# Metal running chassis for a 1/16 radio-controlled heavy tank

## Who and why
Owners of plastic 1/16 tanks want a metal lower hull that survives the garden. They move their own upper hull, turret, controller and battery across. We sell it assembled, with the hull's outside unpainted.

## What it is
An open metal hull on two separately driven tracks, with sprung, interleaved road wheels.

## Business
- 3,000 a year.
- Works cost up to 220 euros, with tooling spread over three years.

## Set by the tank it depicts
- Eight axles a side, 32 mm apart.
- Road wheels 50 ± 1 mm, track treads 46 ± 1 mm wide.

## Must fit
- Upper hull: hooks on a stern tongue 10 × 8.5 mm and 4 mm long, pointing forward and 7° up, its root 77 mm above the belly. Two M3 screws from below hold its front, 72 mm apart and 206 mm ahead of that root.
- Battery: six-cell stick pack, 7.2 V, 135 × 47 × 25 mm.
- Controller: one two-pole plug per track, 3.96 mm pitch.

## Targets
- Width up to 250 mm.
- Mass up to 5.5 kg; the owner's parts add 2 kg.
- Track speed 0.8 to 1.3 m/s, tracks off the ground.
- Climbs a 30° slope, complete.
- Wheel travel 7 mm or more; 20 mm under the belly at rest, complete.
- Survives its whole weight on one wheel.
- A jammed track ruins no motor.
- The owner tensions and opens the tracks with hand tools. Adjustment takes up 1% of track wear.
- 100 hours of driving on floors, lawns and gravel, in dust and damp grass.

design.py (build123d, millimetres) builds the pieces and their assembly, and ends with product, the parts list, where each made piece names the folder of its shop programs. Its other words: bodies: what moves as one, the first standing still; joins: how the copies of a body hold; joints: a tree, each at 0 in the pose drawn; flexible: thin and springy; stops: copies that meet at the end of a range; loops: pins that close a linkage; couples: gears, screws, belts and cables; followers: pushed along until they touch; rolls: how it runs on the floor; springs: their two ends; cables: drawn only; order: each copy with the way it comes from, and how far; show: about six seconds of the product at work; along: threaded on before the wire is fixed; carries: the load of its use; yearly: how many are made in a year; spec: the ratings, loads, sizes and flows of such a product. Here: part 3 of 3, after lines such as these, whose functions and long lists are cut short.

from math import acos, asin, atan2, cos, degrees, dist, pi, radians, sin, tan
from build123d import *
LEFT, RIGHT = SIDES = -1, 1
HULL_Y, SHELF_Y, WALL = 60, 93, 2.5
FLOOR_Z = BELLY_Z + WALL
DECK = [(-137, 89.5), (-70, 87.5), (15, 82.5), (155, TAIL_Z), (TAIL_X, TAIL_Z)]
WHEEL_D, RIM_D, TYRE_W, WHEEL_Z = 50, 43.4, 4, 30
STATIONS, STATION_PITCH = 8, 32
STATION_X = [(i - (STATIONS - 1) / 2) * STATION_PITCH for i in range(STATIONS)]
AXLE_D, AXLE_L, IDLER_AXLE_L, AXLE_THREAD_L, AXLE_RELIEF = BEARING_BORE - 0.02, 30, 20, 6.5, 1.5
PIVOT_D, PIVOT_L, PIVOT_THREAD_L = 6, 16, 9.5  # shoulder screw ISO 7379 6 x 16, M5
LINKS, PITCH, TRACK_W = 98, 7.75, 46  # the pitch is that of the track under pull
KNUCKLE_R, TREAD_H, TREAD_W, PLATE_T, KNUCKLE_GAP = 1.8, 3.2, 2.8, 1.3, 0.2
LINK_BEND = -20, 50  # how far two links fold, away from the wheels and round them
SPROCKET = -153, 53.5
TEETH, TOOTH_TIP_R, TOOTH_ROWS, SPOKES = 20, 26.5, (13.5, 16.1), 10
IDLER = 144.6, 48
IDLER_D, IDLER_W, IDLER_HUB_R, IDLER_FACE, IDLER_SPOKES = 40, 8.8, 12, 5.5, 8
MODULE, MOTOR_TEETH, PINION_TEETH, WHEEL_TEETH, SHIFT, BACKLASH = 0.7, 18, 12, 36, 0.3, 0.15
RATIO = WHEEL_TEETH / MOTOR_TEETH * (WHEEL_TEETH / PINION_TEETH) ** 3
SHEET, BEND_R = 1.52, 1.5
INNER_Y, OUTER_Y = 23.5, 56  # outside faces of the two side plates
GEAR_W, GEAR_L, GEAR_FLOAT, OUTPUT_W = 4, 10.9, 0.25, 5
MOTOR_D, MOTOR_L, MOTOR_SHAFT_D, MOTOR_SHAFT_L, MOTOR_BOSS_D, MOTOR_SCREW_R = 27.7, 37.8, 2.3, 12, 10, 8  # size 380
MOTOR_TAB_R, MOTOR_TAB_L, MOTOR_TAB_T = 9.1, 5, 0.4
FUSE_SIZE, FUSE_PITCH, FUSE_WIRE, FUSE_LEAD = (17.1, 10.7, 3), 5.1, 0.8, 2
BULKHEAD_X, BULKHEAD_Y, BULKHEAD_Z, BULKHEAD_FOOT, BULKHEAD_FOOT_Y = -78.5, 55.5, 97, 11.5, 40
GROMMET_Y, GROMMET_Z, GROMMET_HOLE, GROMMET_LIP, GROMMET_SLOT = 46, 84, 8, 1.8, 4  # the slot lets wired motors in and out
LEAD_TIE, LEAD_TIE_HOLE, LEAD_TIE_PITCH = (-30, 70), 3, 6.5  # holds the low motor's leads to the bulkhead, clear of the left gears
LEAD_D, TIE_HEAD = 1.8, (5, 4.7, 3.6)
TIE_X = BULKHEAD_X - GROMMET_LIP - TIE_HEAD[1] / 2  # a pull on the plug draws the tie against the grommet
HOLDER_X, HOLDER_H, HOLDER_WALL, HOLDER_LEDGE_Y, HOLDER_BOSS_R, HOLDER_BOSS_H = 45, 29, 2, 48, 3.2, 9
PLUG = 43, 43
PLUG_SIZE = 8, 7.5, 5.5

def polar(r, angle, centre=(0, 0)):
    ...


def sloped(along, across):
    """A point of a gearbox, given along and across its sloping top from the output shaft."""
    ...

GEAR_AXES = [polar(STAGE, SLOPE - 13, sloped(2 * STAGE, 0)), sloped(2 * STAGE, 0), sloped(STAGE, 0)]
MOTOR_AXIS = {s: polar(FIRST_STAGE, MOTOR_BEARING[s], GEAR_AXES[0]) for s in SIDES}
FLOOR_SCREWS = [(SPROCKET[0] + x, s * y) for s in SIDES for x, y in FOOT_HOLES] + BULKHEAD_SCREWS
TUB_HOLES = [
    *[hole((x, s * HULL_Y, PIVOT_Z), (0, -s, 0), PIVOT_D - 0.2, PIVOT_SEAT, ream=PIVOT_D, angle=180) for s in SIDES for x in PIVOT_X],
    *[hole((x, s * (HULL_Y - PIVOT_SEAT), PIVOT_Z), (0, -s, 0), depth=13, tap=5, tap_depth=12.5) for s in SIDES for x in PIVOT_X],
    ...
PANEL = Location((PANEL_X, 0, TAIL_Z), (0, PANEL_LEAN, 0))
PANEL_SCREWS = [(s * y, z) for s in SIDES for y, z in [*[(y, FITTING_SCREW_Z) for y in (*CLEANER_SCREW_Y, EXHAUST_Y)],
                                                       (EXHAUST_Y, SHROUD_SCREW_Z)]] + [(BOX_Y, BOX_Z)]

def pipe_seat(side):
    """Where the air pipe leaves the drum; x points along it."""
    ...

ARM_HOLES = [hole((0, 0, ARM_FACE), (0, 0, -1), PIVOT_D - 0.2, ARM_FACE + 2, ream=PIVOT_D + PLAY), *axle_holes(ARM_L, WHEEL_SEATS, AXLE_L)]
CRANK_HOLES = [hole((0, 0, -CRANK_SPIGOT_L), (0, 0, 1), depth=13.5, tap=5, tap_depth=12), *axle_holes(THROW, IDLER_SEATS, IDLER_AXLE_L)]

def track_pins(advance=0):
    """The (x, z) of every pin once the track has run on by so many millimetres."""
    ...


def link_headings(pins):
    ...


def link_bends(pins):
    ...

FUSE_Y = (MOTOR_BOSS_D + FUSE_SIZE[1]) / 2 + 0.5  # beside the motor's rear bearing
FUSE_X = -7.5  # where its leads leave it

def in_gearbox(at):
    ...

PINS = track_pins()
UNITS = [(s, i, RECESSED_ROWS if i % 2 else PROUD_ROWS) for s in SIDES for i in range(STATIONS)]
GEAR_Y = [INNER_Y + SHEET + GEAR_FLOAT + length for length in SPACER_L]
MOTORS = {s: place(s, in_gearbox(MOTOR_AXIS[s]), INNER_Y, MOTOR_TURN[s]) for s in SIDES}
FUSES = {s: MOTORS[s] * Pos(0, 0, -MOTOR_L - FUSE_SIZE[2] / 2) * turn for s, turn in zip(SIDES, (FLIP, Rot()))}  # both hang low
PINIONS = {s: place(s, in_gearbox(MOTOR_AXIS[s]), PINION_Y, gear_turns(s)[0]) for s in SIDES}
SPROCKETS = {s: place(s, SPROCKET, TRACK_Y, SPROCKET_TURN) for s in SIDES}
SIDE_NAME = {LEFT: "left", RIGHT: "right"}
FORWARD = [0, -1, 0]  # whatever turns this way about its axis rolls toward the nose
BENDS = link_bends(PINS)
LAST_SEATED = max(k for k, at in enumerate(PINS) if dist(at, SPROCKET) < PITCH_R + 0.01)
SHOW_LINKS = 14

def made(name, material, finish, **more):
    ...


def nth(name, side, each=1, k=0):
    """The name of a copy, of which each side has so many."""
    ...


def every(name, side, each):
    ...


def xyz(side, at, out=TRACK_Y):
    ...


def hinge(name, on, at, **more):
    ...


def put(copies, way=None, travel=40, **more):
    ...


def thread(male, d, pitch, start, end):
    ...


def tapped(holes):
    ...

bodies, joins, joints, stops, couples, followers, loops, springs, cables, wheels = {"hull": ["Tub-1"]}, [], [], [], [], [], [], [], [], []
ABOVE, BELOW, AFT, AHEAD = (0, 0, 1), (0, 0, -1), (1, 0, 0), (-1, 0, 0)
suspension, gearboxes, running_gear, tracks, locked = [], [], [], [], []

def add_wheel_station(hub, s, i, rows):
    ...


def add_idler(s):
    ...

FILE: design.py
def add_drive(s):
    side, out, inward = SIDE_NAME[s], (0, s, 0), (0, -s, 0)
    frame, halves, gears, pins = f"{side.title()} gearbox frame-1", every("Sprocket half", s, 2), every("Compound gear", s, 3), every("Gear pin", s, 3)
    motor, rotor, pinion, set_screw, shaft, output, clip, washer, screw, cap, inner_bush, outer_bush = [nth(n, s) for n in (
        "Motor", "Motor shaft", "Motor pinion", "Set screw", "Output shaft", "Output gear", "Shaft clip",
        "Sprocket washer", "Sprocket screw", "Sprocket cap", "Inner bush", "Outer bush")]
    fuse, thrust, nuts, motor_screws = nth("Fuse", s), nth("Thrust ring", s), every("Clinch nut", s, 3), every("Motor screw", s, 2)
    side_screws, side_nuts = every("Side screw", s, 2), [nth("Clinch nut", s, 2, len(FLOOR_SCREWS) + k) for k in range(2)]
    train = [f"{side} motor", *[f"{side} gear {k + 1}" for k in range(3)], f"{side} sprocket"]
    bodies.update(zip(train, [[rotor, pinion, set_screw], *[[gear] for gear in gears], [shaft, output, clip, thrust, *halves, washer, screw, cap]]))
    joins.extend([copy, frame, "press"] for copy in [inner_bush, outer_bush, *pins, *nuts, *side_nuts])  # the bushes are sold oversize, and drawn as fitted
    joins.extend([[cap, halves[1], "press"], [clip, shaft, "snap"], [fuse, motor, "solder"], [fuse, motor, "glue"]])  # silicone
    locked.extend([(screw, shaft), (set_screw, pinion), *[(copy, motor) for copy in motor_screws], *zip(side_screws, side_nuts)])
    joints.extend(hinge(name, "hull", xyz(s, in_gearbox(at), y)) for name, at, y in zip(
        train, [MOTOR_AXIS[s], *GEAR_AXES, (0, 0)], [INNER_Y, *[y + GEAR_L / 2 for y in GEAR_Y], OUTER_Y]))
    meshing = [pinion, *gears, output]
    couples.extend({"follows": train[k + 1], "drive": train[k], "ratio": -teeth / WHEEL_TEETH, "between": [meshing[k + 1], meshing[k]]}
                   for k, teeth in enumerate([MOTOR_TEETH] + [PINION_TEETH] * 3))
    past_bush, past_mesh = [[[x, 0, z] for x, z in (sloped(-ahead, 0), sloped(0, -40))] for ahead in (3, 20)]
    steps = [put(frame), put(nuts, ABOVE, 5), put(side_nuts, inward, 5), put(inner_bush, out, 8), put(outer_bush, inward, 10)]
    for k, size in enumerate([("Short", "Long"), ("Middle", "Middle"), ("Long", "Short")]):
        sleeves = [nth(f"{n} spacer", s, 2, j if k == 1 else k // 2) for j, n in enumerate(size)]
        steps += [put(gears[k], path=past_mesh), put(sleeves, path=past_bush if k == 2 else past_mesh), put(pins[k], out)]
    steps += [put(output, path=past_mesh), put(shaft, out, 90), put(clip, -SPROCKETS[s].x_axis.direction, 20),
              put([motor, rotor], inward, 20), put(motor_screws, out, 10), put(fuse, inward, 10), put(f"@{side} pinion", out)]
    tilt = {"at": xyz(s, (SPROCKET[0], SPROCKET[1] + 33), HULL_Y + 10), "axis": list(AFT), "angle": -s * 42}  # whole and run in, it goes in shaft first
    along, rise = polar(20, 42)
    gearboxes.extend([{"group": f"{side} pinion", "steps": [put(pinion), put(set_screw, PINIONS[s].x_axis.direction, 8)]},
                      {"group": f"{side} gearbox", "steps": steps}, put(f"@{side} gearbox", turn=tilt, path=[[0, -s * along, rise], [0, 0, 80]]),
                      put(every("Floor screw", s, 3), BELOW, 15), put(side_screws, out, 15)])
    return [put(copy, out) for copy in (thrust, *halves, washer, screw, cap)]


def add_track(s):
    names = [f"{SIDE_NAME[s]} link {k + 1}" for k in range(LINKS)]
    links, pins = every("Track link", s, LINKS), [nth("Master pin", s), *every("Track pin", s, LINKS - 1)]
    joints.append({"name": names[0], "type": "slide", "on": "hull", "moves": names[0], "at": xyz(s, PINS[0]), "axis": list(AFT),
                   "range": [0, STATION_X[-1] - STATION_X[0] - PITCH], "limp": True})
    joints.extend(hinge(names[k], names[k - 1], xyz(s, PINS[k]), range=[end - BENDS[k] for end in LINK_BEND], limp=True) for k in range(1, LINKS))
    couples.append({"follows": names[0], "drive": f"{SIDE_NAME[s]} sprocket", "ratio": TEETH * PITCH / 360,
                    "between": [links[LAST_SEATED], nth("Sprocket half", s, 2, 1)]})
    loops.append({"between": [names[-1], names[0]], "at": xyz(s, PINS[0]), "axis": FORWARD})
    bodies.update({name: [link, pin] for name, link, pin in zip(names, links, pins)})
    joins.extend([pin, link, "press"] for link, pin in zip(links, pins))
    facings = [(way - 90) % 360 for way in link_headings(PINS)]
    tail = [k for k in range(LINKS) if PINS[k][0] > IDLER[0] and not 45 < facings[k] < 180]  # the bend round the idler closes the loop

    def fit_link(k):
        facing, swung = facings[k], {}
        if 45 < facing < 125 and dist(PINS[k], IDLER) < 23:  # under the shelf a link is fed in along the idler's rim
            facing, swung = 125, {"turn": {"at": xyz(s, IDLER), "axis": FORWARD, "angle": 125 - facing}}
        elif PINS[k][0] < DECK[0][0] and facing < 90:  # and at its front end it goes straight down
            facing = 90
        x, z = polar(5.3 if PINS[k][0] > 0 else 9, facing)
        return put(links[k], path=[[x, 0, z], [0, 50 * s, 0]], **swung)

    def fit_pin(k):
        return put(pins[k], (0, s, 0), 50)

    # A shop pins the track on the bench, and closes it round the slackened idler with the master pin
    run = [(tail[-1] + 1 + n) % LINKS for n in range(LINKS - len(tail))]
    strip, bend = [[fit_link(ks[0]), *[step for k in ks[1:] for step in [fit_link(k)] + [fit_pin(k)] * (k > 0)]] for ks in (run, tail)]
    x, z = polar(30, facings[tail[-1]] - 80)
    tracks.extend([*strip, {"group": f"{SIDE_NAME[s]} track end", "steps": [put(links[tail[0]]), *bend[1:]]},
                   put(f"@{SIDE_NAME[s]} track end", path=[[x, 0, z], [0, 50 * s, 0]]), fit_pin(tail[0]), fit_pin(run[0]), put(pins[0], (0, -s, 0), 50)])


def add_leads(s):
    """Each motor's terminals lie across the hull from its gearbox, and its leads run aft on that side."""
    for k, colour in zip(SIDES, ("black plastic", "#d0282c plastic")):
        fused = FUSES[s] * Pos(FUSE_X - FUSE_LEAD, FUSE_Y + FUSE_PITCH / 2, 0)
        start = fused if k > 0 else MOTORS[s] * Pos(MOTOR_TAB_R, 0, -MOTOR_L - MOTOR_TAB_L + 0.5)
        held = [["hull", [BULKHEAD_X - LEAD_D / 2, LEAD_TIE[0], LEAD_TIE[1] + k], [0, -1, 0]]] * (s == RIGHT)
        raised = [["hull", list((MOTORS[s] * Pos(0, MOTOR_TAB_R, -MOTOR_L - MOTOR_TAB_L)).position), [1, 1, 0]]] * (s == LEFT and k > 0)  # over the right gears
        cables.append({"d": LEAD_D, "finish": colour, "through": [
            ["hull", list(start.position), [0.5, -s, 0]], *held, *raised,
            *[["hull", [x, -s * GROMMET_Y, GROMMET_Z + k], [1, 0, 0]] for x in (TIE_X, BULKHEAD_X + SHEET)],
            ["hull", [-10, -s * (PLUG[1] + 2 * k), 69 + 2 * k], [1, 0, -0.18]],
            ["hull", [PLUG[0] - PLUG_SIZE[0] / 2, -s * (PLUG[1] + 2 * k), FLOOR_Z + HOLDER_H + PLUG_SIZE[2] / 2], [1, 0, -0.1]]]})
    joins.append([nth("Plug", s), "Battery holder-1", "rests"])  # until the owner's controller takes it


HALF_STEP = [BENDS, link_bends(track_pins(PITCH / 2))]


def driven(halves):
    """All that moves when the tank has run forward by so many half links."""
    run, move = halves * PITCH / 2, {}
    for side in SIDE_NAME.values():
        move.update({f"{side} motor": halves * 180 / TEETH * RATIO, f"{side} idler": degrees(run / (IDLER_D / 2 + KNUCKLE_R))})
        move.update({f"{side} wheel {i + 1}": degrees(run / (WHEEL_D / 2)) for i in range(1, STATIONS - 1)})
        move.update({f"{side} link {k + 1}": round(HALF_STEP[halves % 2][(k + halves // 2) % LINKS] - BENDS[k], 5) for k in range(1, LINKS)})
    return {"move": {"roll": run, **move}, "seconds": 0.1, "steady": True}


for s in SIDES:
    units = [add_wheel_station(hub, *unit) for hub, unit in enumerate(UNITS) if unit[0] == s]
    running_gear += [step for unit in units[1::2] + units[::2] for step in unit] + add_idler(s)
    add_track(s)
    add_leads(s)
running_gear = add_drive(RIGHT) + add_drive(LEFT) + running_gear

BEHIND, UPRIGHT = PANEL.x_axis.direction, PANEL.z_axis.direction
panel = [put("Rear panel-1"), put(["Exhaust-1", "Exhaust-2"], BEHIND), put(["Exhaust shroud-1", "Exhaust shroud-2"], BEHIND), put("Tool box-1", BEHIND),
         put(["Left air cleaner-1", "Right air cleaner-1"], BEHIND), put([f"Fitting screw-{k + 1}" for k in range(len(PANEL_SCREWS))], -BEHIND, 12),
         put(["Cleaner lid-1", "Cleaner lid-2"], UPRIGHT, 10), put(["Mud flap-1", "Mud flap-2"], BEHIND), put(["Flap screw-1", "Flap screw-2"], BEHIND, 12)]
for s in SIDES:
    cleaner = f"{SIDE_NAME[s].title()} air cleaner-1"
    panel.append(put(nth("Air pipe", s), (PANEL * pipe_seat(s)).x_axis.direction, 10))
    joins += [[nth("Cleaner lid", s), cleaner, "glue"], [nth("Air pipe", s), cleaner, "glue"], [nth("Grommet", s), "Bulkhead-1", "snap"]]
    joins += [[copy, "Tub-1", "linked"] for copy in every("Shackle", s, 2)] + [[nth("Battery strap", s), "Battery holder-1", "tie"]]
    locked += [*zip(every("Fitting screw", s, 4), [cleaner, cleaner, nth("Exhaust", s), nth("Exhaust shroud", s)]),
               (nth("Flap screw", s), "Rear panel-1"), (nth("Nose screw", s), "Tub-1")]
locked += [(f"Floor screw-{k + 1}", f"Clinch nut-{k + 1}") for k in range(len(FLOOR_SCREWS))] + [(f"Fitting screw-{len(PANEL_SCREWS)}", "Tool box-1")]
joins += [[*pair, "glue"] for pair in locked]  # medium threadlocker, which a key still undoes

joins.append(["Lead tie-1", "Bulkhead-1", "tie"])

CAST, DARK, BLACK, PLATED = "zinc", "#4a4a4e paint", "#141416 paint", "zinc steel"
MR84 = {"bought": "ball bearing MR84-2RS 4 x 8 x 3", "material": "steel"}
B694 = {"bought": "ball bearing 694-2RS 4 x 11 x 4", "material": "steel"}
MOTOR = {"bought": "small brushed DC motor 380, 7.2 V, 22000 rpm, suppressed", "material": "steel"}
product = {
    "name": "Metal lower hull for a 1/16 radio-controlled tank",
    "yearly": 3000,
    "pieces": {
        **made("Tub", "aluminium A380", "aluminium", threads=tapped(TUB_HOLES)),
        **{k: v for name in ("Nose plate", "Rear panel", "Left air cleaner", "Right air cleaner", "Cleaner lid", "Exhaust", "Exhaust shroud", "Tool box",
                             "Mud flap", "Proud wheel", "Recessed wheel", "Wheel disc", "Middle disc") for k, v in made(name, "zinc", CAST).items()},
        **made("Air pipe", "zinc", "chrome"),
        **made("Shackle", "steel C45", PLATED),
        **made("Bulkhead", "steel DC01", DARK),
        **made("Battery holder", "ABS", "black plastic"),
        **made("Tyre", "rubber NR", "black rubber"),
        **made("Swing arm", "zinc", CAST, threads=tapped(ARM_HOLES)),
        **made("Idler crank", "zinc", CAST, threads=tapped(CRANK_HOLES)),
        **{k: v for name, length in [("Axle bolt", AXLE_L), ("Idler bolt", IDLER_AXLE_L)] for k, v in made(
            name, "bolt steel 23MnB4", PLATED, threads=[thread(True, 3, 0.5, (0, 0, -length - 1), (0, 0, -length - AXLE_THREAD_L))]).items()},
        **made("Left spring", "spring steel", "blackened steel", flexible=True),
        **made("Right spring", "spring steel", "blackened steel", flexible=True),
        **made("Idler", "zinc", DARK),
        **made("Idler cap", "aluminium 6061-T6", "aluminium"),
        **made("Sprocket half", "zinc", DARK),
        **made("Sprocket cap", "zinc", DARK),
        **made("Track link", "zinc", BLACK),
        **made("Track pin", "cold-heading steel C10C", "blackened steel"),
        **made("Master pin", "cold-heading steel C10C", "blackened steel"),
        **made("Left gearbox frame", "steel DC01", "nickel"),
        **made("Right gearbox frame", "steel DC01", "nickel"),
        **made("Output shaft", "steel C45", "blackened steel"),
        **made("Gear pin", "case-hardening steel 16MnCr5", "steel"),
        **{k: v for name in ("Motor pinion", "Compound gear", "Output gear") for k, v in made(name, "sintered steel", "blackened steel").items()},
        **{k: v for name in ("Short spacer", "Middle spacer", "Long spacer") for k, v in made(name, "brass C360", "brass").items()},
        "Bearing outer ring": {**MR84, "finish": "blackened steel", "grams": 0.4},
        "Bearing inner ring": {**MR84, "finish": "steel", "grams": 0.2},
        "Idler bearing outer ring": {**B694, "finish": "blackened steel", "grams": 1.2},
        "Idler bearing inner ring": {**B694, "finish": "steel", "grams": 0.5},
        "Motor": {**MOTOR, "finish": PLATED, "grams": 70,
                  "threads": [thread(False, 2.5, 0.45, (k * MOTOR_SCREW_R, 0, 0), (k * MOTOR_SCREW_R, 0, -3)) for k in SIDES]},
        "Motor shaft": {**MOTOR, "finish": "steel", "grams": 0.5},
        "Inner bush": {"bought": "flanged sintered bush 5 x 9 x 5, flange 13 x 2", "material": "sintered bronze", "finish": "bronze", "grams": 2.4},
        "Outer bush": {"bought": "flanged sintered bush 8 x 12 x 8, flange 16 x 2", "material": "sintered bronze", "finish": "bronze", "grams": 4.5},
        "Pivot screw": {"bought": "shoulder screw 6 x 16, M5, ISO 7379, 12.9", "material": "alloy steel 12.9", "finish": "blackened steel", "grams": 7.3,
                        "threads": [thread(True, 5, 0.8, (0, 0, -2.4), (0, 0, -PIVOT_THREAD_L))]},
        "Thrust ring": {"bought": "shim ring 7 x 13 x 1, steel, DIN 988", "material": "steel", "finish": "steel", "grams": 0.7},
        "Crank washer": {"bought": "large or penny washer ISO7093 M5, 15 x 1, zinc steel", "material": "mild steel", "finish": PLATED, "grams": 1.2},
        "Lock washer": {"bought": "spring lock washer M5, DIN 127 B, 5.1 x 9.2 x 1.2", "material": "spring steel", "finish": PLATED, "grams": 0.4},
        "Sprocket washer": {"bought": "thick penny washer M3, 12 x 1.5, zinc steel", "material": "mild steel", "finish": PLATED, "grams": 1.2},
        "Grommet": {"bought": "rubber grommet for an 8 mm hole, 8 x 5, 1.5 mm panel", "material": "rubber", "finish": "black rubber", "grams": 0.5, "flexible": True},
        "Cable tie": {"bought": "cable tie 2.5 x 100, nylon, 80 N", "material": "pa66", "finish": "black plastic", "grams": 0.3, "flexible": True},
        "Lead tie": {"bought": "cable tie 2.5 x 80, nylon, 80 N", "material": "pa66", "finish": "black plastic", "grams": 0.3, "flexible": True},
        "Battery strap": {"bought": "hook-and-loop strap 20 x 200", "material": "fabric", "finish": "black plastic", "grams": 2, "flexible": True},
        "Fuse": {"bought": "resettable PTC fuse, radial, 16 V, holds 6 A, trips at 10.2 A", "material": "epoxy", "finish": "#c9a23a plastic", "grams": 0.9},
        "Plug": {"bought": "two-pole crimp plug, 3.96 mm pitch, 10 A", "material": "PA6", "finish": "white plastic", "grams": 0.5},
        **{name: {"bought": size} for name, size in {
            "Nose screw": "ISO7045 M3x8", "Floor screw": "ISO7045 M3x6", "Holder screw": "TAPPING 2.9x9.5", "Panel screw": "ISO7045 M3x10",
            "Panel nut": "ISO10511 M3", "Fitting screw": "ISO7045 M2x6", "Flap screw": "ISO7045 M2x5", "Crank screw": "ISO4762 M5x12",
            "Sprocket screw": "ISO4762 M3x8", "Motor screw": "ISO7380 M2.5x4", "Set screw": "ISO4026 M3x3", "Clinch nut": "CLINCH M3",
            "Shaft clip": "DIN6799 6", "Side screw": "ISO7045 M3x8"}.items()},
    },
    "bodies": bodies, "joins": joins, "joints": joints, "stops": stops, "couples": couples, "followers": followers, "loops": loops, "springs": springs, "cables": cables,
    "rolls": {"along": list(AHEAD), "wheels": wheels},
    "order": [
        put("Tub-1"), *suspension, *gearboxes,
        {"group": "bulkhead", "steps": [put("Bulkhead-1"), put(["Clinch nut-7", "Clinch nut-8"], ABOVE, 5), put(["Grommet-1", "Grommet-2"], AFT, 10)]},
        put("@bulkhead", ABOVE, 70), put(["Floor screw-7", "Floor screw-8"], BELOW, 15),
        {"group": "holder", "steps": [put("Battery holder-1"), put(["Battery strap-1", "Battery strap-2"], in_place="threaded")]},
        put("@holder", ABOVE, 70), put(["Holder screw-1", "Holder screw-2"], BELOW, 20),
        put(["Plug-1", "Plug-2"], ABOVE), put(["Cable tie-1", "Cable tie-2", "Lead tie-1"], in_place="tied"),
        put("Nose plate-1", ABOVE), put(["Nose screw-1", "Nose screw-2"], ABOVE, 20),
        put([f"Shackle-{k + 1}" for k in range(4)], in_place="opened"), *running_gear,
        {"group": "rear panel", "steps": panel}, put("@rear panel", ABOVE),
        put(["Panel screw-1", "Panel screw-2"], BELOW, 12), put(["Panel nut-1", "Panel nut-2"], ABOVE, 10), *tracks],
    "show": [driven(n) for n in [*range(1, 2 * SHOW_LINKS + 1), *range(2 * SHOW_LINKS - 1, -1, -1)]],
    "carries": [{"on": ["Tub-1"], "newtons": 20}],  # upper hull, turret and battery
    "spec": {"size": [393, 223, 132], "grams": 4970, "volts": 7.2,
             "loads": [{"on": "Proud wheel-1", "newtons": 70, "way": list(ABOVE)},  # the whole tank on one wheel
                       {"joint": "left sprocket", "newton_metres": 3.4}]},  # a stalled motor
}
